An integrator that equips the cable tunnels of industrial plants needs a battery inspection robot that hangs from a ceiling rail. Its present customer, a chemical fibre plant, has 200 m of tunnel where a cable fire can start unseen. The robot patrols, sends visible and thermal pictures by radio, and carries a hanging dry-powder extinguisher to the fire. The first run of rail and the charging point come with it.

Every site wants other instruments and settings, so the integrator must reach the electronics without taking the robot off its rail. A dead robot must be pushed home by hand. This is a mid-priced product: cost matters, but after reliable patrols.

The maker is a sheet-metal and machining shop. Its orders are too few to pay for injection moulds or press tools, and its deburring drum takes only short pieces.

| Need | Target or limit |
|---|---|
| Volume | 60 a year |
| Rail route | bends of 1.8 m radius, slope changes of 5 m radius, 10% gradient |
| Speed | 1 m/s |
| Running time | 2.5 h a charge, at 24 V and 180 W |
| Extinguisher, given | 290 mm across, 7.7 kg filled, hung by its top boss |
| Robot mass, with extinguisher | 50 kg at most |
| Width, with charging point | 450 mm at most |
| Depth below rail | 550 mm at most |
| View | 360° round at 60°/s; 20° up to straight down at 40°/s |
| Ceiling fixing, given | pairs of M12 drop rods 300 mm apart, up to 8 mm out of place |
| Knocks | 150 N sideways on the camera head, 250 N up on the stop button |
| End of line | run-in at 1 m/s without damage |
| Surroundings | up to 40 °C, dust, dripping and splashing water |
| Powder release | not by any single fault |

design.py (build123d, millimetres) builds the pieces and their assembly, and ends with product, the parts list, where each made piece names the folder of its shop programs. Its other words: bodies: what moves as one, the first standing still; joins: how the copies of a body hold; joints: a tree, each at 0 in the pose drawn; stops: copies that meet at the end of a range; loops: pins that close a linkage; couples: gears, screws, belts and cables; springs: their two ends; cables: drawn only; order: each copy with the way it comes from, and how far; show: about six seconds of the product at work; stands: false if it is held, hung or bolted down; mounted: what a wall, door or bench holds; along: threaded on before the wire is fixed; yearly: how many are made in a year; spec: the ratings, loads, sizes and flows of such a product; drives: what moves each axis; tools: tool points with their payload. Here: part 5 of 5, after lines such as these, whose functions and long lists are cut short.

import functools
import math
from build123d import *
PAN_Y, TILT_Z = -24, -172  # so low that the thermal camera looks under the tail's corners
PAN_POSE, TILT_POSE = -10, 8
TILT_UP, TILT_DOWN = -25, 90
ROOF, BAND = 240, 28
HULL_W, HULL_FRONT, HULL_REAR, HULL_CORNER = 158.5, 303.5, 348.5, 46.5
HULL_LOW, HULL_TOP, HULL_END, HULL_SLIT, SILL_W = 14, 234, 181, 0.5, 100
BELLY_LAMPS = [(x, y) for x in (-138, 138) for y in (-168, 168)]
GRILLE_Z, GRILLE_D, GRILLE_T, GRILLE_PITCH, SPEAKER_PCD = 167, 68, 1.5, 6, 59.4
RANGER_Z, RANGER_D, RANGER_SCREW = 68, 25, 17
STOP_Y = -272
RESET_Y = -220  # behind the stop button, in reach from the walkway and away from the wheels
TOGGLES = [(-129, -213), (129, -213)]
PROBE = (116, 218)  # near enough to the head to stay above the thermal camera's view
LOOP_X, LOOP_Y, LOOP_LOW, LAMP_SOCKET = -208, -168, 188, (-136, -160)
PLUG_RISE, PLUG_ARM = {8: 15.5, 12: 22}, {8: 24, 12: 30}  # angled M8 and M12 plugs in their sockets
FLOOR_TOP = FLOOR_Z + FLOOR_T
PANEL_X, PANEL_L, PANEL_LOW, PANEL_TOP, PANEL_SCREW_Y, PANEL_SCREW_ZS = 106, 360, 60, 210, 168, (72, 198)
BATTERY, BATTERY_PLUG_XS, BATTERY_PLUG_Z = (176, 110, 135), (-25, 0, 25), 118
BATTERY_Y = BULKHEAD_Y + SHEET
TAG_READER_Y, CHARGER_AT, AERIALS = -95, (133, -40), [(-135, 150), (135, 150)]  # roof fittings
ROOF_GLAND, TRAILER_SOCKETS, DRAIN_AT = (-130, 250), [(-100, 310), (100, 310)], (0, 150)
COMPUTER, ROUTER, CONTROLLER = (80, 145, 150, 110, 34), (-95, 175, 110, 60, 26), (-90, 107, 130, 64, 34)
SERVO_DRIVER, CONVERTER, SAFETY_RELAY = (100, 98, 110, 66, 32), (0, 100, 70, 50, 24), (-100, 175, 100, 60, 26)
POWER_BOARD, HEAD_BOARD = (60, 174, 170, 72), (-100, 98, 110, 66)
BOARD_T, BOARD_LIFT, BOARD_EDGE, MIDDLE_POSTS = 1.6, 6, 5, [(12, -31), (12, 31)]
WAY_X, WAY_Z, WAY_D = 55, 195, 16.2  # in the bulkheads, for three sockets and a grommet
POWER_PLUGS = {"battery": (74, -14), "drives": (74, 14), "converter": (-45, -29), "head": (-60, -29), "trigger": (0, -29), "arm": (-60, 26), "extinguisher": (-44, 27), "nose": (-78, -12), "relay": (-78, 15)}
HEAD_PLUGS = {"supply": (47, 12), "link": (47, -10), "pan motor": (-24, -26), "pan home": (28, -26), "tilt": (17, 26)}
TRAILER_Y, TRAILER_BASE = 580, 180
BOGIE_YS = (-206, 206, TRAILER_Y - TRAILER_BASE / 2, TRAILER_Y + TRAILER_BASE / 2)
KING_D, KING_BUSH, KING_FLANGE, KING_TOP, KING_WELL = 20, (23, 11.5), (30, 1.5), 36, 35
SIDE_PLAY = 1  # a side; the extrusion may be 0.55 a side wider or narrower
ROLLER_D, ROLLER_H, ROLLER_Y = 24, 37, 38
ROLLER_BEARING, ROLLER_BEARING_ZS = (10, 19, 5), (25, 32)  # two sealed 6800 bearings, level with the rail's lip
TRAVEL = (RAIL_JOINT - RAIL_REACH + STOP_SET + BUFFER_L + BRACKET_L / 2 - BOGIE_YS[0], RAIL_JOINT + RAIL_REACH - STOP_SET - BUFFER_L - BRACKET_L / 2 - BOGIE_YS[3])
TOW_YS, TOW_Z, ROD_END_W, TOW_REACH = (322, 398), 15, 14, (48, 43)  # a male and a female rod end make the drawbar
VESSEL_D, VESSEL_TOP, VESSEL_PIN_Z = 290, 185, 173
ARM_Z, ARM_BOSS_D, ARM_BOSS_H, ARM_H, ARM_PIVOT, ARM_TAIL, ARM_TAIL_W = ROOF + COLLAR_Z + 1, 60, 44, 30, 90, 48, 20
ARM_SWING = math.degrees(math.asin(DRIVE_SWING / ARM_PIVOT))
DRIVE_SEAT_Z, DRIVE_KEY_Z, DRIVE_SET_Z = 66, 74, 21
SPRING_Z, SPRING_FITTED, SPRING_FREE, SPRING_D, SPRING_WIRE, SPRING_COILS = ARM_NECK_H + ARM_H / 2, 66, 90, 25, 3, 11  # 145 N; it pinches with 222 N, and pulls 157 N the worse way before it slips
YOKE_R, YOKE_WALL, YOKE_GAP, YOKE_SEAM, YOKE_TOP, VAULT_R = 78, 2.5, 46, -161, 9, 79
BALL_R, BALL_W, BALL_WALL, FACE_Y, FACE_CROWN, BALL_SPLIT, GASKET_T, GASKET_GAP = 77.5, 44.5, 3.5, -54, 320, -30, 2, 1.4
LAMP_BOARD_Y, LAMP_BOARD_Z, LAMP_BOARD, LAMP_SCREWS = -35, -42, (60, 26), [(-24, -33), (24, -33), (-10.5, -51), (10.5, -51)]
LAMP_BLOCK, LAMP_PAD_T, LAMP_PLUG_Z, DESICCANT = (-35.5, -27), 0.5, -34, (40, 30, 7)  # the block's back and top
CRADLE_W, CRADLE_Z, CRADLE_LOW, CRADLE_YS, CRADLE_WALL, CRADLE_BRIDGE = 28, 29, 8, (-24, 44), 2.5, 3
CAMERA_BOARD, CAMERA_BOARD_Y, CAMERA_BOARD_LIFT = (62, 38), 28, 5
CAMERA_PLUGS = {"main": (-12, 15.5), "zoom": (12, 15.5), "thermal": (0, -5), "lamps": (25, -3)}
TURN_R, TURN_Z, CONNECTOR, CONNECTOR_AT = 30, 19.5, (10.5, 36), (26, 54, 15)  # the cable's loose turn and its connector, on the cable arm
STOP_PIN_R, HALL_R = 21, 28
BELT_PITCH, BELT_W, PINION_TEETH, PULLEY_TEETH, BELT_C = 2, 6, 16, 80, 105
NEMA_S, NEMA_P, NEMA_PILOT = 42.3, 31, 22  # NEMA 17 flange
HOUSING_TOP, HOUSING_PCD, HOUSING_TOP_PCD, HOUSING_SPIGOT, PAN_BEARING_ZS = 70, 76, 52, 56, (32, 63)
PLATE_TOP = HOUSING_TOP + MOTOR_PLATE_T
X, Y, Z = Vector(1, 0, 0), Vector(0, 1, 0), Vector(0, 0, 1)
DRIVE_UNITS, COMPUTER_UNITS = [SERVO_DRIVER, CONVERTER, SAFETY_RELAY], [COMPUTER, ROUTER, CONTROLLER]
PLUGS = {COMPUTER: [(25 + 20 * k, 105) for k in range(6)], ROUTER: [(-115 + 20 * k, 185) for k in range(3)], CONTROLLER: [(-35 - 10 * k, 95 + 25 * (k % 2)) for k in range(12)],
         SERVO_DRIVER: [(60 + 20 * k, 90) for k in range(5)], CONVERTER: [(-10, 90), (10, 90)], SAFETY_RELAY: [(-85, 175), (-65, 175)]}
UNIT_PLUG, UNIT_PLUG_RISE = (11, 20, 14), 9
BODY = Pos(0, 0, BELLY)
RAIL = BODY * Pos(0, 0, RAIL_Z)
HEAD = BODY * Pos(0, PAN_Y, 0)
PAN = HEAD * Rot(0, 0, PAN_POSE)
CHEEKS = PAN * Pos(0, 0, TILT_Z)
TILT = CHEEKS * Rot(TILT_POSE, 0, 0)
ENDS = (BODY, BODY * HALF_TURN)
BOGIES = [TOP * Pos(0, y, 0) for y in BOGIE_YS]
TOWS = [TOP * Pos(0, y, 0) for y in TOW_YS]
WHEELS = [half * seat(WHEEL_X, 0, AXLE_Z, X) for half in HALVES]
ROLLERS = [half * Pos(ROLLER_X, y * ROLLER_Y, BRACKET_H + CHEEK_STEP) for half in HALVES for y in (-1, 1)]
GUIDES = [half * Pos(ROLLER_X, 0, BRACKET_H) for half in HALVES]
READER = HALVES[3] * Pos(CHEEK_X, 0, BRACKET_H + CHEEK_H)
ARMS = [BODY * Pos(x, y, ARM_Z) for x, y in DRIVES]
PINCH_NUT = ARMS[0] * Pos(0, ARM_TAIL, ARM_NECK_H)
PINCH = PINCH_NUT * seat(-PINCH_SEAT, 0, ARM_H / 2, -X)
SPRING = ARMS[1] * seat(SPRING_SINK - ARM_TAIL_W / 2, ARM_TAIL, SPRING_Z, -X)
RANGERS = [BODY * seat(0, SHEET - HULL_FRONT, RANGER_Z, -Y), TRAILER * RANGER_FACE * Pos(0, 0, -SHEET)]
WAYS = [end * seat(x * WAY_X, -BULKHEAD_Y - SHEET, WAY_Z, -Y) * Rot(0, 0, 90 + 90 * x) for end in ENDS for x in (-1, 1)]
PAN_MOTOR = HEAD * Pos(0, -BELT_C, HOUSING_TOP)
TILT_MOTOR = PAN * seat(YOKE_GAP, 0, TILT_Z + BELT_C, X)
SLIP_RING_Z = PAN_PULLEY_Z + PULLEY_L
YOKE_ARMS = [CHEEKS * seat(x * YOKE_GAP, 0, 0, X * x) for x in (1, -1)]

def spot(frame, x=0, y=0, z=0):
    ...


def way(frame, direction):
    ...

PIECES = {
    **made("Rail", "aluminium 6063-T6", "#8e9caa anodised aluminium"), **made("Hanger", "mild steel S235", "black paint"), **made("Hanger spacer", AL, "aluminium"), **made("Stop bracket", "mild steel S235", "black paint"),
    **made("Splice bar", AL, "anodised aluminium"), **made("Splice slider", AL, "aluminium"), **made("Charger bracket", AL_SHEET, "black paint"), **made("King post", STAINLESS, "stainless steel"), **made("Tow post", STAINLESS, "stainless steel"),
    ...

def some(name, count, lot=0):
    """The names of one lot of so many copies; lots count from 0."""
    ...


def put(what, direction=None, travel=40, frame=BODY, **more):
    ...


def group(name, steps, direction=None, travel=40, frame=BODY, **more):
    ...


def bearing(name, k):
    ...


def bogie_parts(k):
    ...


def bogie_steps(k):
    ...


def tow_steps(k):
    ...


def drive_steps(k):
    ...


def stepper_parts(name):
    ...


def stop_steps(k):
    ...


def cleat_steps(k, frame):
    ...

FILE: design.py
def bulkhead_steps(k):
    nuts, end, ways = some("Hull nut", 4, k), ENDS[k], ((1, 2), (3,))[k]
    steps = [put(f"Bulkhead-{k + 1}"), put(some("Frame nut", 2, k), Z), put(nuts[:2], X, frame=end), put(nuts[2:], -X, frame=end), *([put(["Frame nut-5", "Bulkhead grommet"], -Y)] if k else []),
             put([f"Bulkhead socket-{n}" for n in ways], -Y, frame=end), put([f"Bulkhead socket nut-{n}" for n in ways], Y, frame=end), *[step for n in ((2, 3), (1, 4))[k] for step in cleat_steps(n, end)]]
    return group(f"bulkhead {k + 1}", steps, -Z)


def welds(name, k, torch):
    """The right and the left bead at one end of the body, and the way that the torch comes from on the right."""
    return [put(f"{side} {name} weld-{k}", Vector(x * torch[0], *torch[1:]).normalized(), 10, ENDS[k - 1]) for side, x in (("Right", 1), ("Left", -1))]


def hull_steps(k, steps):
    name = ("Nose", "Tail")[k]
    steps = [put(name), *welds("hull", k + 1, (0, 0, -1)), *steps, put(f"End seal-{k + 1}", -Z), put(f"Corner pad-{2 * k + 1}", X, frame=ENDS[k]), put(f"Corner pad-{2 * k + 2}", -X, frame=ENDS[k])]
    return [*group(name.lower(), steps, -Z, 240), put(some("Hull screw", 2, 2 * k), -X, frame=ENDS[k]), put(some("Hull screw", 2, 2 * k + 1), X, frame=ENDS[k])]


BALL_STEPS = [
    put("Ball rear"), put(some("Cradle dowel", 2), -Y, frame=TILT),
    *group("drive trunnion", [put("Drive trunnion"), put("Trunnion seal-1", -X, frame=TILT)], X, frame=TILT),
    *group("cable trunnion", [put("Cable trunnion"), put("Trunnion seal-2", X, frame=TILT), put("Cable bung", X, frame=TILT)], -X, frame=TILT),
    put(some("Trunnion screw", 3), X, frame=TILT), put(some("Trunnion screw", 3, 1), -X, frame=TILT),
    *group("cradle", [put("Cradle"), put("Thermal camera", Z, frame=TILT), put(some("Camera screw", 2), -Z, frame=TILT), put("Camera pad", -Z, frame=TILT), put("Zoom camera", -Z, 70, TILT), put("Desiccant", -Z, frame=TILT),
                      put(some("Board spacer", 4), Z, frame=TILT), put("Camera board", Z, frame=TILT), put(some("Camera board screw", 4), Z, frame=TILT)], -Y, 110, TILT),
    put(some("Cradle screw", 2), -Y, frame=TILT), put("Ball gasket", -Y, frame=TILT),
    *group("face", [put("Ball front"), put(["Zoom window", "Thermal window", *some("Lamp lens", 3)], -Y, frame=TILT), put("Lamp pad", Y, frame=TILT), put("Lamp board", Y, frame=TILT),
                    put(some("Lamp board screw", 4), Y, frame=TILT)], -Y, frame=TILT),
    put(some("Face screw", 4), -Y, frame=TILT)]
YOKE_STEPS = [
    *group("ball", BALL_STEPS),
    *group("motor arm", [put("Motor arm"), put(bearing("Tilt", 1), -X, frame=PAN), put("Tilt seal-1", -X, frame=PAN), put(some("Yoke dowel", 2), Z), put(stepper_parts("Tilt"), -X, frame=PAN),
                         put(some("Tilt motor screw", 4), X, frame=PAN)], X, 70, PAN),
    *group("cable arm", [put("Cable arm"), put("Tilt wave washer", X, frame=PAN), put(bearing("Tilt", 2), X, frame=PAN), put("Tilt seal-2", X, frame=PAN), put(some("Yoke dowel", 2, 1), Z),
                         put([*some("Tilt stop pin", 2), "Home switch-2", "Connector clip"], -X, frame=PAN), put(["Home switch screw-2", "Clip screw"], -X, frame=PAN), put("Camera connector", Z, 30)], -X, frame=PAN),
    *group("collar", [put("Stop collar"), put("Stop finger", -Y, frame=TILT), put("Home magnet-2", Y, frame=TILT)], -X, frame=PAN), put("Collar screw", Z, 15, TILT),
    put(["Tilt pulley", "Pinion-2"], X, frame=PAN), put("Hub set screw-2", Z, 15, TILT), put("Pinion set screw-2", Z, 15), put("Belt-2", in_place="wound"),
    put("Yoke disc", Z), put(some("Yoke screw", 4), Z), put("Pan shaft", Z), put(some("Pan flange screw", 4), Z)]
COVER_STEPS = [  # once the slip ring's three leads are down the shaft and plugged in
    put("Yoke cover-1", -Y, 90, PAN), put("Yoke cover-2", Y, 90, PAN), put(some("Yoke cover screw", 2), -Y, frame=PAN), put(some("Yoke cover screw", 2, 1), Y, frame=PAN),
    put("Cheek cap-1", X, frame=PAN), put("Cheek cap-2", -X, frame=PAN), put(some("Cheek cap screw", 2), X, frame=PAN), put(some("Cheek cap screw", 2, 1), -X, frame=PAN)]
FLOOR_STEPS = [
    put("Floor"), put(["Frame nut-6", "Well collar"], -Z), put(some("Cable saddle", 6), Z),
    *group("pan housing", [put("Pan housing"), put(bearing("Pan", 1), Z, 50), put("Bearing spacer", Z), put(bearing("Pan", 2), Z), put("Pan seal", -Z)], Z), put(some("Housing screw", 4), -Z),
    *group("head", YOKE_STEPS, -Z, 80), put("Pan circlip", Z, 30),
    *group("motor plate", [put("Motor plate"), put(stepper_parts("Pan"), -Z), put([*some("Pan motor screw", 4), *some("Pillar", 2), "Home switch-1"], Z), put("Home switch screw-1", Z)], Z, 50), put(some("Plate screw", 4), Z),
    put("Pinion-1", Z), put("Pinion set screw-1", Y, 10), *group("pan pulley", [put("Pan pulley"), put("Home magnet-1", -Z)], Z), put("Hub set screw-1", -Y, 15, PAN), put("Belt-1", in_place="wound"),
    put(["Slip ring body", "Slip ring stator"], Z), put(some("Slip ring screw", 3), Z), put("Torque arm", -Y, 25), put(some("Torque arm screw", 2), Z), *COVER_STEPS]
DRAWBAR_STEPS = [put(["Drawbar", "Drawbar ball"]), put("Drawbar nut", Y), put(["Drawbar end", "Drawbar end ball"], Y)]
TRAILER_STEPS = [put("Trailer plate"), put(["Hanger stud", *some("Cable saddle", 2, 4)], -Z), put(["Stud nut", "Tow post-2"], Z), *bogie_steps(2), *bogie_steps(3),
                 *group("rear ranger", [put("Ranger bracket"), put("Ranger-2", -Z, 20, RANGERS[1]), put(some("Ranger screw", 2, 1), Z, frame=RANGERS[1])], -Z), put(some("Bracket screw", 2), -Z)]
ROBOT_STEPS = [
    put("Base plate"), *group("lid", [put("Lid"), *[put(f"Lid weld-{k + 1}", -Y, 10, Rot(0, 0, 45 * k + 22.5)) for k in range(8)], put("Lid seal", -Z)], Z), put(["Gland", "Lamp socket", *some("Trailer socket", 2), *some("Post seal", 5)], Z),
    put(["Gland nut", "Lamp socket nut", *some("Trailer socket nut", 2), *some("Cable saddle", 2, 3)], -Z), put([*some("Aerial", 2), "Tag reader", "Charging receiver", *some("Pivot post", 2), "Tow post-1"], Z),
    put([*some("Aerial nut", 2), *some("Tag reader screw", 2), *some("Receiver screw", 2), *some("Post washer", 2)], -Z), put(some("Post screw", 2), -Z),
    put(some("Roof boot", 2), Z), put(some("Boot ring", 2), Z), put(some("Boot washer", 12), Z), put(some("Boot screw", 12), Z),
    *bogie_steps(0), *bogie_steps(1), *drive_steps(1), *drive_steps(2), put("Pinch nut", Z), put("Pinch spring", -X),
    *group("pinch screw", [put("Pinch screw"), put("Pinch washer", -X), put("Release knob", -X), put("Knob pin", X, 20, PINCH)], -X, 250), put("Pinch stop nut", X, 20),
    *group("drawbar", DRAWBAR_STEPS, Z), *tow_steps(1),
    *bulkhead_steps(0), *bulkhead_steps(1), put(some("Bulkhead screw", 8), -Z), *group("floor", FLOOR_STEPS, -Z, 120), put(some("Floor screw", 4), -Z),
    *group("drive panel", [put("Drive panel"), put(some("Standoff", 10), -X), put(["Servo driver", "Converter", "Safety relay", "Power board", "Head board"], X), put(some("Unit screw", 12), -X), put(some("Board screw", 10), X)], X, 70),
    *group("computer panel", [put("Computer panel"), put(["Computer", "Router", "Controller"], -X), put(some("Unit screw", 12, 1), X)], -X, 70), put(some("Panel screw", 4), X), put(some("Panel screw", 4, 1), -X),
    put("Battery", Y, 160), put("Battery strap", Y, 160), put("Strap screw-1", Y), put("Strap screw-2", Z, 20), put(some("Bulkhead plug", 2), -Y), put("Bulkhead plug-3", Y),
    *hull_steps(0, [put("Speaker", Y), put("Grille", -Y), put(some("Speaker screw", 4), -Y), put(some("Speaker nut", 4), Y), put(["Stop button body", "Stop button head", "Reset button"], -Z),
                    put(["Stop button nut", "Reset button nut"], Z),
                    put(["Stop button contacts", *some("Toggle", 2)], Z), put(some("Toggle nut", 2), -Z), put("Ranger-1", path=[[0, 8, 0], [0, 0, 15], [0, 40, 0]]), put(some("Ranger screw", 2), -Y)]),
    *hull_steps(1, [put("Gas probe", -Z), put("Probe nut", Z)]),
    *group("shell", [put("Shell"), *[step for k in (1, 2) for step in welds("mitre", k, (1, -2, -1)) + welds("shoulder", k, (1, -1, 1))], put(some("Shell nut", 2), X), put(some("Shell nut", 2, 1), -X), put(some("Shell nut", 2, 2), Z), put([*some("Belly lamp", 4), *some("Belly lamp lens", 4), "Drain"], -Z),
                     put([*some("Belly lamp nut", 4), "Well seal", "Drain nut"], Z), put("Shell gland", -X), put("Shell gland nut", X), put(["Side seal-1", "Side seal-4"], -X, 20), put(["Side seal-2", "Side seal-3"], X, 20)], -Z, 505),
    put(some("Shell screw", 2), -X), put(some("Shell screw", 2, 1), X), put("Head base", -Z, 265), put(some("Head base screw", 2), -Z), put(["Lamp plug", *some("Trailer plug", 2)], Z),
    *group("trailer", TRAILER_STEPS, -Z), *tow_steps(2)]
# Every screw in a tapped hole, every set screw and the roller posts go in with medium threadlocker; the pinch screw is greased, and its shoulder holds it.
# The cradle's lugs are bedded in thermal paste.
# The covers' corners are TIG welded and dressed before the powder coat. Tyres are moulded onto their hubs ("poured"), and the endless belts are slipped on with the motor slid in ("wound")
# Service: the shell drops after four screws and the lamp plug, which opens boards, fuses and, under the yoke's covers, the tilt drive; each panel then lifts off after four screws.
# Nose (pan drive) and tail (battery) drop after four screws each, on leads that are long enough, and unplug at the bulkheads.
ORDER = [put("Rail-1"), put("Splice bar", Y, 100), put(some("Splice screw", 2), -Z), put("Splice slider", Z), put("Rail-2", Y, 100), put([*some("Splice screw", 2, 1), *some("Rail tag", 2)], -Z),
         put(some("Hanger spacer", 4), Z), put(some("Hanger", 4), Z), put(some("Hanger washer", 8), Z), put(some("Hanger bolt", 8), Z, 50), put(some("Hanger nut", 8), -Z, 20),
         put(some("Drop rod", 8), Z), put(some("Rod washer", 8), Z, 80), put(some("Rod nut", 8), Z, 80), put(some("Rod washer", 8, 1), -Z), put(some("Rod nut", 8, 1), -Z),
         *group("charger", [put("Charger bracket"), put("Charging transmitter", -X), put(some("Transmitter screw", 2), X)], Y), put(some("Charger bolt", 2), Y), put(some("Charger nut", 2), -Y, 12), *stop_steps(0),
         *group("robot", ROBOT_STEPS, Y, 1900), *stop_steps(1), put(["Extinguisher vessel", "Extinguisher nozzle"], -Z), put("Locking pin", X, 60), put("Locking nut", -X)]


def copies_in(steps):
    return [name for step in steps for name in (copies_in(step["steps"]) if "group" in step else step["put"]) if name[0] != "@"]


# ================================================================ bodies, joins and joints
WHEEL_NUMBERS, TWO = range(1, len(WHEELS) + 1), (1, 2)
MOVING = {
    **{f"load wheel {k}": [f"Wheel hub-{k}", f"Wheel tyre-{k}", *some("Wheel bearing outer", 2, k - 1), *(["Encoder ring-1"] if k == 4 else [])] for k in WHEEL_NUMBERS},
    **{f"side roller {k + 1}": [f"Side roller-{k + 1}", *some("Roller bearing outer", 2, k)] for k in range(len(ROLLERS))}, **{f"guide wheel {k}": [f"Guide wheel-{k}"] for k in WHEEL_NUMBERS},
    "drawbar": ["Drawbar-1", "Drawbar nut-1", "Drawbar end-1"], "pinch screw": ["Pinch screw-1", "Pinch nut-1", "Pinch washer-1", "Release knob-1", "Knob pin-1", "Pinch stop nut-1", "Pinch spring-1"],
    **{f"drive arm {k}": [*[f"{name}-{k}" for name in ("Drive arm", "Drive wave washer", "Drive seal", "Drive plug", "Travel gearbox", "Travel motor", "Travel brake", "Travel encoder")],
                          *some("Pivot bush", 2, k - 1), *some("Drive bearing outer", 2, k - 1), *some("Gearbox screw", 4, k - 1)] for k in TWO},
    **{f"drive wheel {k}": [*[f"{name}-{k}" for name in ("Drive shaft", "Travel gearbox shaft", "Drive set screw", "Drive key", "Drive hub", "Drive tyre", "Hub washer", "Hub screw")],
                            *some("Drive bearing inner", 2, k - 1)] for k in TWO},
    "pan motor": ["Pan motor shaft-1", "Pinion-1", "Pinion set screw-1"], "tilt motor": ["Tilt motor shaft-1", "Pinion-2", "Pinion set screw-2"],
    "ball": [*copies_in(BALL_STEPS), *some("Tilt bearing inner", 2), "Tilt pulley-1", "Hub set screw-2", "Collar screw-1", "Stop collar-1", "Stop finger-1", "Home magnet-2"]}


def the_rest(steps):
    return [name for name in copies_in(steps) if not any(name in body for body in MOVING.values())]


MOVING["yoke"] = the_rest(YOKE_STEPS + COVER_STEPS) + [*some("Pan bearing inner", 2), "Pan circlip-1", "Pan pulley-1", "Hub set screw-1", "Home magnet-1", "Slip ring body-1", *some("Slip ring screw", 3)]
MOVING.update({f"bogie {k + 1}": the_rest(bogie_parts(k)) for k in range(len(BOGIES))})
MOVING["trailer"] = the_rest(TRAILER_STEPS + tow_steps(2)) + ["Drawbar end ball-1", "Extinguisher vessel-1", "Extinguisher nozzle-1", "Locking pin-1", "Locking nut-1"]
CARRIAGE = the_rest(ROBOT_STEPS)


def joined(names, to, how="press"):
    return [[name, to, how] for name in names]


JOINS = [
    *[join for k in WHEEL_NUMBERS for join in [[f"Wheel tyre-{k}", f"Wheel hub-{k}", "overmould"], *joined(some("Wheel bearing outer", 2, k - 1), f"Wheel hub-{k}"), [f"Wheel circlip-{k}", f"Axle-{k}", "snap"]]],
    *[join for k in range(len(ROLLERS)) for join in [*joined(some("Roller bearing outer", 2, k), f"Side roller-{k + 1}"), [f"Roller circlip-{k + 1}", f"Roller post-{k + 1}", "snap"]]],
    *[join for k in range(4) for join in [*joined(some("King bush", 2, k) + some("Cheek dowel", 4, k), f"Cross bracket-{k + 1}"), *joined(some("Panel nut", 4, k), f"Panel cleat-{k + 1}")]],
    *[join for k in TWO for join in [
        [f"Drive tyre-{k}", f"Drive hub-{k}", "overmould"], *joined(some("Pivot bush", 2, k - 1) + [f"Drive seal-{k}"], f"Drive arm-{k}"), *joined(some("Drive bearing inner", 2, k - 1), f"Drive shaft-{k}"),
        [f"Drive bearing outer-{2 * k}", f"Drive arm-{k}", "glue"], [f"Pivot circlip-{k}", f"Pivot post-{k}", "snap"], [f"Boot tie-{k}", f"Roof boot-{k}", "tie"], *joined(some("Frame nut", 2, k - 1) + some("Hull nut", 4, k - 1), f"Bulkhead-{k}"),
        [f"Pan bearing outer-{k}", "Pan housing-1", "press"], [f"Rail tag-{k}", f"Rail-{k}", "glue"], *joined([f"{side} {name} weld-{k}" for side in ("Right", "Left") for name in ("mitre", "shoulder")], "Shell-1", "weld")]],
    *[join for k, hull in ((1, "Nose-1"), (2, "Tail-1")) for join in [*joined([f"Right hull weld-{k}", f"Left hull weld-{k}"], hull, "weld"), *joined([f"End seal-{k}", *some("Corner pad", 2, k - 1)], hull, "glue")]],
    *[join for k, arm in ((1, "Motor arm-1"), (2, "Cable arm-1")) for join in [*joined(some("Yoke dowel", 2, k - 1), arm), [f"Tilt seal-{k}", arm, "glue"]]], ["Tilt bearing outer-1", "Motor arm-1", "press"],
    *joined(some("Lid weld", 8), "Lid-1", "weld"), ["Lid seal-1", "Lid-1", "glue"], *joined(["Well seal-1", *some("Side seal", 4)], "Shell-1", "glue"), *joined(["Well collar-1", *some("Cable saddle", 6)], "Floor-1", "glue"),
    *joined(some("Cable saddle", 2, 3), "Base plate-1", "glue"), *joined(some("Cable saddle", 2, 4), "Trailer plate-1", "glue"), ["Bulkhead grommet-1", "Bulkhead-2", "snap"],
    ["Knob pin-1", "Pinch screw-1", "press"], ["Encoder ring-1", "Wheel hub-4", "glue"], ["Frame nut-5", "Bulkhead-2", "press"], ["Frame nut-6", "Floor-1", "press"], *joined(some("Standoff", 10), "Drive panel-1"),
    *joined(some("Shell nut", 6), "Shell-1"), ["Pan seal-1", "Pan housing-1", "press"], ["Pan bearing inner-2", "Pan shaft-1", "press"], ["Pan circlip-1", "Pan shaft-1", "snap"],
    ["Home magnet-1", "Pan pulley-1", "glue"], ["Home magnet-2", "Stop collar-1", "glue"], ["Stop finger-1", "Stop collar-1", "press"], *joined(some("Tilt stop pin", 2), "Cable arm-1"),
    ["Camera connector-1", "Connector clip-1", "clamp"], ["Cable bung-1", "Cable trunnion-1", "press"], ["Desiccant-1", "Zoom camera-1", "glue"], ["Camera pad-1", "Cradle-1", "glue"],
    *joined(some("Cradle dowel", 2), "Ball rear-1"), *joined(["Zoom window-1", "Thermal window-1", *some("Lamp lens", 3)], "Ball front-1", "glue")]


def hinge(name, on, frame, axis=Z, moves=None, **more):
    return {"name": name, "type": "hinge", "on": on, "moves": moves or name, "at": spot(frame), "axis": way(frame, axis), **more}


SWIVEL = round(math.degrees(SIDE_PLAY / ROLLER_Y), 1)
JOINTS = [
    # on site the travel is 200 m, with the charging transmitter at one end
    {"name": "travel", "type": "slide", "on": "rail", "moves": "carriage", "at": spot(RAIL), "axis": [0, 1, 0], "range": list(TRAVEL)},
    {"name": "trailer", "type": "slide", "on": "rail", "moves": "trailer", "at": spot(RAIL, y=TRAILER_Y), "axis": [0, 1, 0]},
    {"name": "drawbar", "type": "ball", "on": "carriage", "moves": "drawbar", "at": spot(TOWS[0], z=TOW_Z), "axis": [0, 1, 0]},
    *[hinge(f"bogie {k + 1}", ("carriage", "trailer")[k // 2], place * Pos(0, 0, KING_TOP / 2), range=[-SWIVEL, SWIVEL]) for k, place in enumerate(BOGIES)],
    hinge("pan", "carriage", HEAD * Pos(0, 0, PAN_BEARING_ZS[0]), moves="yoke"), hinge("tilt", "yoke", CHEEKS, X, "ball", range=[TILT_UP - TILT_POSE, TILT_DOWN - TILT_POSE]),
    hinge("pan motor", "carriage", PAN_MOTOR), hinge("tilt motor", "yoke", TILT_MOTOR),
    # on straight rail each arm swings outward only; the same swing inward, where a bend takes the web out of its way, is left out
    *[hinge(f"drive arm {k}", "carriage", ARMS[k - 1] * Pos(0, -ARM_PIVOT, ARM_H / 2), Z * (2 * k - 3), range=[0, round(ARM_SWING, 2)]) for k in TWO],
    hinge("pinch screw", "drive arm 1", PINCH_NUT * Pos(0, 0, ARM_H / 2)),
    *[hinge(f"drive wheel {k}", f"drive arm {k}", ARMS[k - 1] * Pos(0, 0, DRIVE_SET_Z)) for k in TWO],
    *[hinge(f"{name} {k + 1}", f"bogie {k * len(BOGIES) // len(places) + 1}", place * Pos(0, 0, z))
      for name, places, z in (("load wheel", WHEELS, 8), ("side roller", ROLLERS, ROLLER_BEARING_ZS[1]), ("guide wheel", GUIDES, 8)) for k, place in enumerate(places)]]


# ================================================================ cables
def cable(d, *runs, finish="black rubber"):
    """Runs of (body, frame, corners) make one cable. Each corner is bent at 3.3 diameters, or at the radius that its fourth number gives."""
    corners = [(body, (frame * Pos(*p[:3])).position, p[3] if len(p) > 3 else 3.3 * d) for body, frame, points in runs for p in points]
    ways = [(b[1] - a[1]).normalized() for a, b in zip(corners, corners[1:])]
    through = [(*corners[0][:2], ways[0])]
    for (body, p, r), before, after in zip(corners[1:], ways, ways[1:]):
        half = math.radians(before.get_angle(after)) / 2
        middle = [(body, p + (after - before).normalized() * r * (1 / math.cos(half) - 1), (before + after).normalized())] if half > 0.25 else []
        reach = r * max(math.tan(half), 0.25)
        through += [(body, p - before * reach, before), *middle, (body, p + after * reach, after)]
    through.append((*corners[-1][:2], ways[-1]))
    through = through[:1] + [b for a, b in zip(through, through[1:]) if (b[1] - a[1]).length > 0.1]
    return {"d": d, "finish": finish, "through": [[body, [round(v, 2) for v in p], [round(v, 4) for v in heading]] for body, p, heading in through]}


def inside(*points):
    return "carriage", BODY, points


def across(x, y, z, to):
    return [(x, y, z), (to, y, z)]


def along(x, y, z, to):
    return [(x, y, z), (x, to, z)]


def rising(x, y, z, to):
    return [(x, y, z), (x, y, to)]


def plug(board, at, to):
    """The two points with which a cable stands out from a plug on one of the panel's boards."""
    return across(PANEL_X + BOARD_LIFT + BOARD_T + 10, board[0] + at[0], board[1] + at[1], to)


def power(name, to):
    return plug(POWER_BOARD, POWER_PLUGS[name], to)


def head(name, to):
    return plug(HEAD_BOARD, HEAD_PLUGS[name], to)


def socket(box, k, to):
    """The two points with which a cable drops from the kth plug of a boxed unit."""
    (u, v), side = PLUGS[box][k], 1 if box in DRIVE_UNITS else -1
    return rising(side * (PANEL_X + box[4] + UNIT_PLUG_RISE), side * u, v - UNIT_PLUG[1] / 2, to)


def battery(k, to):
    return along(BATTERY_PLUG_XS[k], BATTERY_Y - 16, FLOOR_TOP + BATTERY_PLUG_Z, to)


def bulkhead(k, to, aside=0):
    """The same at the back of a bulkhead socket."""
    x, y, z = (BODY.inverse() * WAYS[k] * Pos(aside, 0, -15)).position
    return along(x, y, z, to)


def service_loop(k, aside):
    """A lead from the plug in the nose or tail, 350 long, which lets the cover drop clear before it is unplugged."""
    x, y, z = (BODY.inverse() * WAYS[k] * Pos(-PLUG_ARM[12], 0, PLUG_RISE[12] + aside)).position
    side = math.copysign(1, x)
    return [(x, y, z), (110 * side, y, z), (110 * side, y, 90), (70 * side, y, 90), (70 * side, y, 165), (30 * side, y, 165), (30 * side, y, 100)]


def trailer_loop(k):
    """A lead from its plug on the lid, which hangs slack beside the drawbar."""
    x, y = TRAILER_SOCKETS[k]
    return [*along(x, y + PLUG_ARM[8], ROOF + PLUG_RISE[8], 372), (x, 385, 190), (x / 2, 405, 190)]


def camera(name, to):
    """The two points with which a cable leaves the camera board: the plugs at its edge point rearward, the others up."""
    x, y, z = CAMERA_PLUGS[name][0], CAMERA_BOARD_Y + CAMERA_PLUGS[name][1], CRADLE_Z + CAMERA_BOARD_LIFT + BOARD_T
    return along(x, y + 3.5, z + 2, to) if name in ("main", "zoom") else rising(x, y, z + 7, to)


# Supply rails
#   24 V battery    lithium pack 20 Ah with its own protection, 13 A at most, fuse F1 15 A; charged through its own socket by the wireless receiver, 29.4 V 8 A
#   24 V switched   fuse F2 5 A and relay K1, closed by the left toggle: converter 2.5 A, extinguisher 1 A, control rail
#   24 V control    fuse F5 2 A: safety relay, and the head board's logic through its step-down module, 0.1 A
#   24 V safe       the safety relay's output: it precharges the drives through 22 ohms, and closes K2 0.2 s later
#   24 V drives     relay K2: servo driver 8 A; head motors 1 A, fuse F3 2 A
#   12 V            converter, 5 A: computer 1.3 A, which passes it on to router 0.4 A, controller with its sensors and lamps 0.9 A, cameras and their lamps 0.9 A
# Loads
#   stop button: both contacts go to the safety relay, which drops K2, takes the servo driver's torque off and lets the brakes close; cameras and radio stay on
#   reset button, under the nose: the safety relay takes it only while K2's break contact is closed, so nothing starts when the stop button is let go
#   travel motors 1 and 2, 4 A peak each, with brakes and encoders: servo driver channels 1 and 2, one hybrid cable each
#   pan motor, 0.7 A a phase, and its home switch: head board, a lead each
#   tilt motor, 0.5 A a phase, and its home switch: head board, through the slip ring; both motors keep a holding current at rest, and find home again after a stop
#   camera board: 12 V and Ethernet from the computer, through the slip ring, the connector and the hollow trunnion; it feeds the zoom camera, the thermal camera (5 V) and the lamps (0.4 A)
#   wheel encoder, tag reader, two rangers, gas probe, four belly lamps, battery data, receiver status: controller, a lead each; the lamps' lead loops from its plug on the lid to the shell
#   loudspeaker: the computer's amplifier; aerials: the router
#   extinguisher: fuse F4 2 A, the right toggle, which isolates it for service, relay K4, fired by the controller, and relay K3, armed by the computer, which at rest cuts and shorts both legs
#   There is no fan. No two leads to the boards have the same plug, but for the two ends of the head board's supply.
RING_TOP, RING_LOW, LAMP_LEAD_Z = SLIP_RING_Z + 14, SLIP_RING_Z - 32, 10
CABLES = [
    # supply
    cable(7, inside(*battery(2, 134), (95, 134, 215), (150, 134, 215), *power("battery", 150)[::-1]), finish="red rubber"),
    cable(5, inside(*rising(CHARGER_AT[0] - 2, CHARGER_AT[1], ROOF, 220), (5, -40, 220), (5, 120, 220), (-25, 150, 220), *battery(0, 150)[::-1]), finish="red rubber"),
    cable(5, inside(*power("drives", 147), (147, 180, 188), (147, 180, 58), *socket(SERVO_DRIVER, 4, 58)[::-1]), finish="red rubber"),
    cable(4, inside(*power("converter", 139), (139, 40, 120), (139, 40, 65), *socket(CONVERTER, 1, 65)[::-1]), finish="red rubber"),
    cable(4, inside(*power("head", 139), (139, 0, 110), *head("supply", 139)[::-1]), finish="red rubber"),
    cable(4, inside(*socket(CONVERTER, 0, 35), (139, 115, 35), (-84, 115, 35), (-84, -65, 35), *socket(COMPUTER, 2, 65)[::-1]), finish="red rubber"),
    # stop circuit and switches; the leads in the nose share one plug
    cable(4, inside(*power("relay", 141), (141, -35, 171), (141, -35, 146), *socket(SAFETY_RELAY, 1, 146)[::-1]), finish="yellow rubber"),
    cable(4, inside(*socket(SAFETY_RELAY, 0, 150), (127, -85, 135), (127, 40, 135), (127, 40, 60), *socket(SERVO_DRIVER, 0, 60)[::-1]), finish="yellow rubber"),
    cable(4, inside(*power("nose", 150), (150, -73, 215), (75, -148, 215), *bulkhead(1, -148)[::-1]), finish="yellow rubber"),
    cable(4, inside(*service_loop(1, 4), (30, -236, 62), *rising(4.4, STOP_Y + 6.5, 48, 62)[::-1]), finish="yellow rubber"),
    cable(3, inside(*service_loop(1, -4)[:-1], (30, -204, 85), *rising(0, RESET_Y, HULL_LOW + 33, 85)[::-1])),
    *[cable(3, inside(*service_loop(1, aside)[:-1], (30, -208 - aside, 60), *rising(*toggle, 31, 60)[::-1])) for toggle, aside in zip(TOGGLES, (-4, 0))],
    # travel motors
    cable(6, inside(*socket(SERVO_DRIVER, 2, 56), (115, 100, 56), (95, 120, 56), (60, 120, 91.5)), ("drive arm 1", ARMS[0], [(0, 28, -154)]), finish="orange rubber"),
    cable(6, inside(*socket(SERVO_DRIVER, 3, 42), (-60, 120, 42), (-60, 120, 91.5)), ("drive arm 2", ARMS[1], [(0, 28, -154)]), finish="orange rubber"),
    # data
    cable(4, inside(*socket(COMPUTER, 1, 70), *socket(CONTROLLER, 0, 70)[::-1]), finish="blue rubber"),
    cable(4, inside(*socket(COMPUTER, 0, 80), (-126, 0, 80), (-126, 0, 130), (-141, 0, 145), *socket(ROUTER, 2, 145)[::-1]), finish="blue rubber"),
    cable(4, inside(*socket(CONTROLLER, 8, 50), (-133, 115, 35), (-118, 130, 35), (82, 130, 35), (97, 130, 50), *socket(SERVO_DRIVER, 1, 50)[::-1]), finish="grey rubber"),
    cable(3, inside(*socket(CONTROLLER, 4, 45), (-79, 75, 45), (-39, 115, 45), (46, 115, 45), (46, 62, 45), (136, -28, 45), (136, -53, 68), *head("link", 136)[::-1]), finish="grey rubber"),
    cable(3, inside(*socket(CONTROLLER, 6, 70), (-129, 115, 70), (-99, 115, 40), (144, 115, 40), (144, 90, 65), (144, 90, 115), *power("trigger", 144)[::-1]), finish="grey rubber"),
    cable(3, inside(*socket(COMPUTER, 4, 55), (-99, -105, 55), (-99, -105, 175), (-54, -105, 220), (6, -45, 220), (136, -45, 220), (136, -20, 220), *power("arm", 136)[::-1]), finish="grey rubber"),
    cable(3, inside(*socket(CONTROLLER, 7, 70), (-115, 140, 70), (-115, 155, 55), (-100, 155, 55), (-10, 155, 145), *battery(1, 165)[::-1]), finish="grey rubber"),
    cable(3, inside(*socket(CONTROLLER, 5, 70), (-109, 45, 70), (-109, 20, 70), (-109, 20, 225), (-74, 20, 225), (11, -65, 225), (111, -65, 225), *rising(CHARGER_AT[0] + 3, CHARGER_AT[1], ROOF, 225)[::-1]), finish="grey rubber"),
    cable(3, inside(*socket(CONTROLLER, 3, 70), (-149, 45, 70), (-109, 5, 70), (-109, 5, 224), (-74, -44, 224), (-9, -95, 224), *rising(0, TAG_READER_Y, ROOF, 235)[::-1]), finish="grey rubber"),
    cable(3, inside(*socket(ROUTER, 0, 165), (-141, 130, 165), (-141, 150, 185), (-155, 150, 200), *rising(*AERIALS[0], ROOF - 10, 220)[::-1])),
    cable(3, inside(*socket(ROUTER, 1, 160), (-141, 130, 160), (-141, 155, 185), (-111, 155, 215), (-51, 95, 215), (-6, 95, 215), (50, 150, 215), *rising(*AERIALS[1], ROOF - 10, 215)[::-1])),
    # ranger and loudspeaker in the nose, gas probe in the tail
    cable(3, inside(*socket(CONTROLLER, 2, 70), (-128, 35, 70), (-93, 35, 35), (-93, -120, 35), (-53, -160, 35), *bulkhead(0, -160, 2)[::-1]), finish="grey rubber"),
    cable(3, inside(*socket(COMPUTER, 5, 55), (-97, -125, 55), (-97, -125, 195), *bulkhead(0, -165, -2)[::-1])),
    cable(3, inside(*socket(CONTROLLER, 9, 65), (-115, 160, 65), (-95, 160, 45), *bulkhead(2, 160)[::-1]), finish="grey rubber"),
    cable(3, inside(*service_loop(0, -2), (-30, -245, RANGER_Z + 4), *along(0, 26 - HULL_FRONT, RANGER_Z, -258)[::-1]), finish="grey rubber"),
    cable(3, inside(*service_loop(0, 2)[:-1], (-30, -210, 120), (-10, -235, 120), *along(0, 35 - HULL_FRONT, GRILLE_Z, -250)[::-1])),
    cable(3, inside(*across(WAY_X + PLUG_ARM[12], 208, WAY_Z, 125), (125, 208, 80), (125, 245, 80), (125, 245, 170), *rising(*PROBE, HULL_LOW + 14, 170)[::-1]), finish="grey rubber"),
    # wheel encoder, extinguisher and rear ranger
    cable(4, inside(*socket(CONTROLLER, 11, 54), (-98, 145, 54), (-98, 160, 68), (-98, 160, 154), (-57.5, 160, 193.5), (-57.5, 200, 193.5), (-105, 250, 194), (-130, 250, 218), (*ROOF_GLAND, 348), (-110, BOGIE_YS[1], 348)), ("bogie 2", READER, [(6, 0, 3)])),
    cable(4, inside(*power("extinguisher", 138), (138, -10, 225), (8, -10, 225), (8, 165, 225), (-22, 165, 225), (-52.5, 165, 193.5), (-52.5, 207, 193.5), (0, 240, 193.5), *rising(*TRAILER_SOCKETS[1], ROOF - 15, 193.5)[::-1]), finish="red rubber"),
    cable(3, inside(*socket(CONTROLLER, 10, 53), (-95, 135, 53), (-95, 135, 198), (-55, 175, 198), (-55, 265, 198), *rising(*TRAILER_SOCKETS[0], ROOF - 15, 198)[::-1]), finish="grey rubber"),

    cable(4, inside(*trailer_loop(1)), ("trailer", BODY, [(6, 425, 218), (6, 462, 218), *rising(0, TRAILER_Y - 75, VESSEL_TOP - 20, 190)[::-1]]), finish="red rubber"),
    cable(3, inside(*trailer_loop(0)), ("trailer", BODY, [(-6, 425, 218), (-6, 462, 218), (-32, 485, 218), (-32, 585, 218), (-6, 608, 218), (-6, 640, 218)]),
          ("trailer", RANGERS[1], [(0, 0, -50), (0, 0, -24)]), finish="grey rubber"),
    # belly lamps
    cable(3, inside(*socket(CONTROLLER, 1, 80), (-149, 35, 70), (-136, 20, 70), (-136, 5, 85), *rising(*LAMP_SOCKET, ROOF - 15, 85)[::-1])),
    cable(4, inside((LAMP_SOCKET[0] - PLUG_ARM[8], LAMP_SOCKET[1], ROOF + PLUG_RISE[8]), (-173, LAMP_SOCKET[1], ROOF + PLUG_RISE[8], 30), (LOOP_X, LOOP_Y, 221, 30),
                    (LOOP_X, LOOP_Y, LOOP_LOW, 16), (-154, LOOP_Y, LOOP_LOW), (-154, LOOP_Y, 70), *rising(*BELLY_LAMPS[0], 14, 35)[::-1])),
    *[cable(3, inside(*[tuple(Vector(*p, LAMP_LEAD_Z) + (Vector(*q) - Vector(*p)).normalized() * 12) for p, q in ((a, b), (b, a))])) for a, b in [(BELLY_LAMPS[i], BELLY_LAMPS[j]) for i, j in ((0, 1), (1, 3), (3, 2))]],
    # pan joint, down to the slip ring
    cable(4, inside(*head("pan motor", 139), (139, -124, 34), (119, -144, 34), *across(NEMA_S / 2 + 5, PAN_Y - BELT_C, HOUSING_TOP - 35.5, 104)[::-1]), finish="orange rubber"),
    cable(2, inside(*head("pan home", 135), (135, -112, 32), (125, -122, 32), (82, -122, 32), (82, 30, 32), (45, 30, 32), *along(0, PAN_Y + HALL_R + 9, PLATE_TOP + 2, 30)[::-1]), finish="grey rubber"),
    cable(4, inside(*socket(COMPUTER, 3, 50), (-87, -24, 50), (-87, -24, 120), *rising(0, PAN_Y - 2, RING_TOP, 120)[::-1]), finish="blue rubber"),
    cable(4, inside(*head("tilt", 137), (137, -24, 64), (112, -24, 39), (27, PAN_Y + 2, 124), *rising(0, PAN_Y + 2, RING_TOP, 124)[::-1]), finish="orange rubber"),
    # from the slip ring into the yoke
    cable(4, ("yoke", PAN, [*rising(-4, 0, RING_LOW, TILT_Z + 101), (-YOKE_GAP - CONNECTOR_AT[2], 1, TILT_Z + 101)]), ("yoke", YOKE_ARMS[1] * Pos(*CONNECTOR_AT), [(0, 47, 0), (0, CONNECTOR[1] / 2, 0)]), finish="blue rubber"),
    cable(3, ("yoke", PAN, [*rising(4, 3, RING_LOW, TILT_Z + BELT_C), (-6, 46, TILT_Z + BELT_C), (16.5, 46, TILT_Z + BELT_C), (16.5, NEMA_S / 2 + 5, TILT_Z + BELT_C)]), finish="orange rubber"),
    cable(2, ("yoke", PAN, [*rising(-2, 6, RING_LOW, TILT_Z + 108), (-62, 7, TILT_Z + 108), (-57, 44, TILT_Z + 48), (-56, 44, TILT_Z), (-56, HALL_R + 5, TILT_Z)]), finish="grey rubber"),
    # a loose turn in the cheek takes up the tilt; the bung in the trunnion grips the cable
    cable(4, ("yoke", YOKE_ARMS[1] * Pos(*CONNECTOR_AT), [(0, -CONNECTOR[1] / 2, 0), (0, -22, 0)]),
          ("yoke", YOKE_ARMS[1] * Pos(0, 0, TURN_Z), [(TURN_R, 10, 0), (TURN_R, -TURN_R, 0, TURN_R), (-TURN_R, -TURN_R, 0, TURN_R), (-TURN_R, TURN_R, 0, 12.4), (0, 0, 0, 12.4)]),
          ("ball", TILT, [(-28.7, 0, 0, 12.4), (-28.7, 62, 0), *camera("main", 62)[::-1]]), finish="blue rubber"),
    # in the ball
    cable(3, ("ball", TILT, [*camera("zoom", 60), *along(CAMERA_PLUGS["zoom"][0], 55, 0, 68)[::-1]])),
    cable(2.5, ("ball", TILT, [*camera("thermal", 52), (0, 8, 52)])),
    *[cable(1.4, ("ball", TILT * Pos(x, 0, 0), [*camera("lamps", 52), (28, -28, 40), (28, -25 - x, -31 - x), (0, -21 - x, LAMP_PLUG_Z), (0, LAMP_BOARD_Y + 5, LAMP_PLUG_Z)]), finish=finish)
      for x, finish in ((1, "red rubber"), (-1, "black rubber"))]]

product = {
    "name": "Rail-mounted tunnel inspection robot",
    "yearly": 60,
    "pieces": PIECES,
    "bodies": {"rail": some("Rail", 2), "carriage": CARRIAGE, **MOVING},
    "joins": JOINS,
    "joints": JOINTS,
    "stops": [{"joint": "travel", "at": TRAVEL[0], "between": ["Cross bracket-1", "Buffer-1"]}, {"joint": "travel", "at": TRAVEL[1], "between": ["Cross bracket-4", "Buffer-3"]},
              *[{"joint": f"drive arm {k}", "at": round(ARM_SWING, 2), "between": [f"Travel gearbox-{k}", "Base plate-1"]} for k in TWO]],
    "loops": [{"between": ["drawbar", "trailer"], "type": "ball", "at": spot(TOWS[1], z=TOW_Z), "axis": [0, 1, 0]},
              {"between": ["pinch screw", "drive arm 2"], "type": "slot", "at": spot(SPRING), "axis": [0, 0, 1], "along": [1, 0, 0]}],
    "couples": [{"follows": "pan motor", "drive": "pan", "between": ["Pinion-1", "Pan pulley-1"], "belt": "Belt-1"},
                {"follows": "tilt motor", "drive": "tilt", "between": ["Pinion-2", "Tilt pulley-1"], "belt": "Belt-2"},
                *[{"follows": f"drive wheel {k}", "drive": "travel", "between": [f"Drive tyre-{k}", "Rail-1"], "friction": True} for k in TWO],
                *[{"follows": f"load wheel {k}", "drive": "travel" if k < 5 else "trailer", "between": [f"Wheel tyre-{k}", f"Rail-{(k + 3) // 4}"], "friction": True} for k in WHEEL_NUMBERS]],
    "springs": [{"copy": "Pinch spring-1", "from": ["drive arm 2", spot(SPRING)], "to": ["pinch screw", spot(SPRING, z=SPRING_FITTED)]}],
    # pan and tilt: half of the holding torque, x 5; travel: two motors of 0.19 N m x 12 x 0.9 on 80 mm wheels, which slip at 157 N
    "drives": [{"joint": "travel", "by": ["Travel gearbox-1", "Travel gearbox shaft-1"], "rated": 100, "peak": 120, "speed": 1000, "brake": True},
               {"joint": "pan", "by": ["Pan motor caps-1", "Pan motor shaft-1"], "rated": 1.05, "peak": 2.1, "speed": 60},
               {"joint": "tilt", "by": ["Tilt motor caps-1", "Tilt motor shaft-1"], "rated": 0.65, "peak": 1.3, "speed": 40}],
    "tools": [{"on": "Ball front-1", "at": spot(TILT, y=FACE_Y), "payload_kg": 0}],
    "cables": CABLES,
    "order": ORDER,
    "show": [{"move": {"travel": -350}, "seconds": 1.3}, {"move": {"pan": -70, "tilt": -28}, "seconds": 1.2}, {"light": True, "seconds": 0.3}, {"move": {"travel": 100, "tilt": 25}, "seconds": 1.3},
             {"move": {"travel": 450, "pan": 110}, "seconds": 1.6}, {"move": {"tilt": 80}, "seconds": 1}, {"move": {"travel": 0, "pan": 0, "tilt": 0}, "seconds": 1.6}],
    "stands": False,
    "mounted": some("Drop rod", 8),
    "spec": {"grams": 57000, "volts": 24, "watts": 180, "run_hours": 2.5,
             "loads": [{"on": "Stop button head-1", "newtons": 250, "way": [0, 0, 1]}, {"on": "Ball rear-1", "newtons": 150, "way": [1, 0, 0]},
                       *[{"on": f"Buffer-{k}", "newtons": 1450, "way": [0, -1, 0]} for k in TWO]]},
}
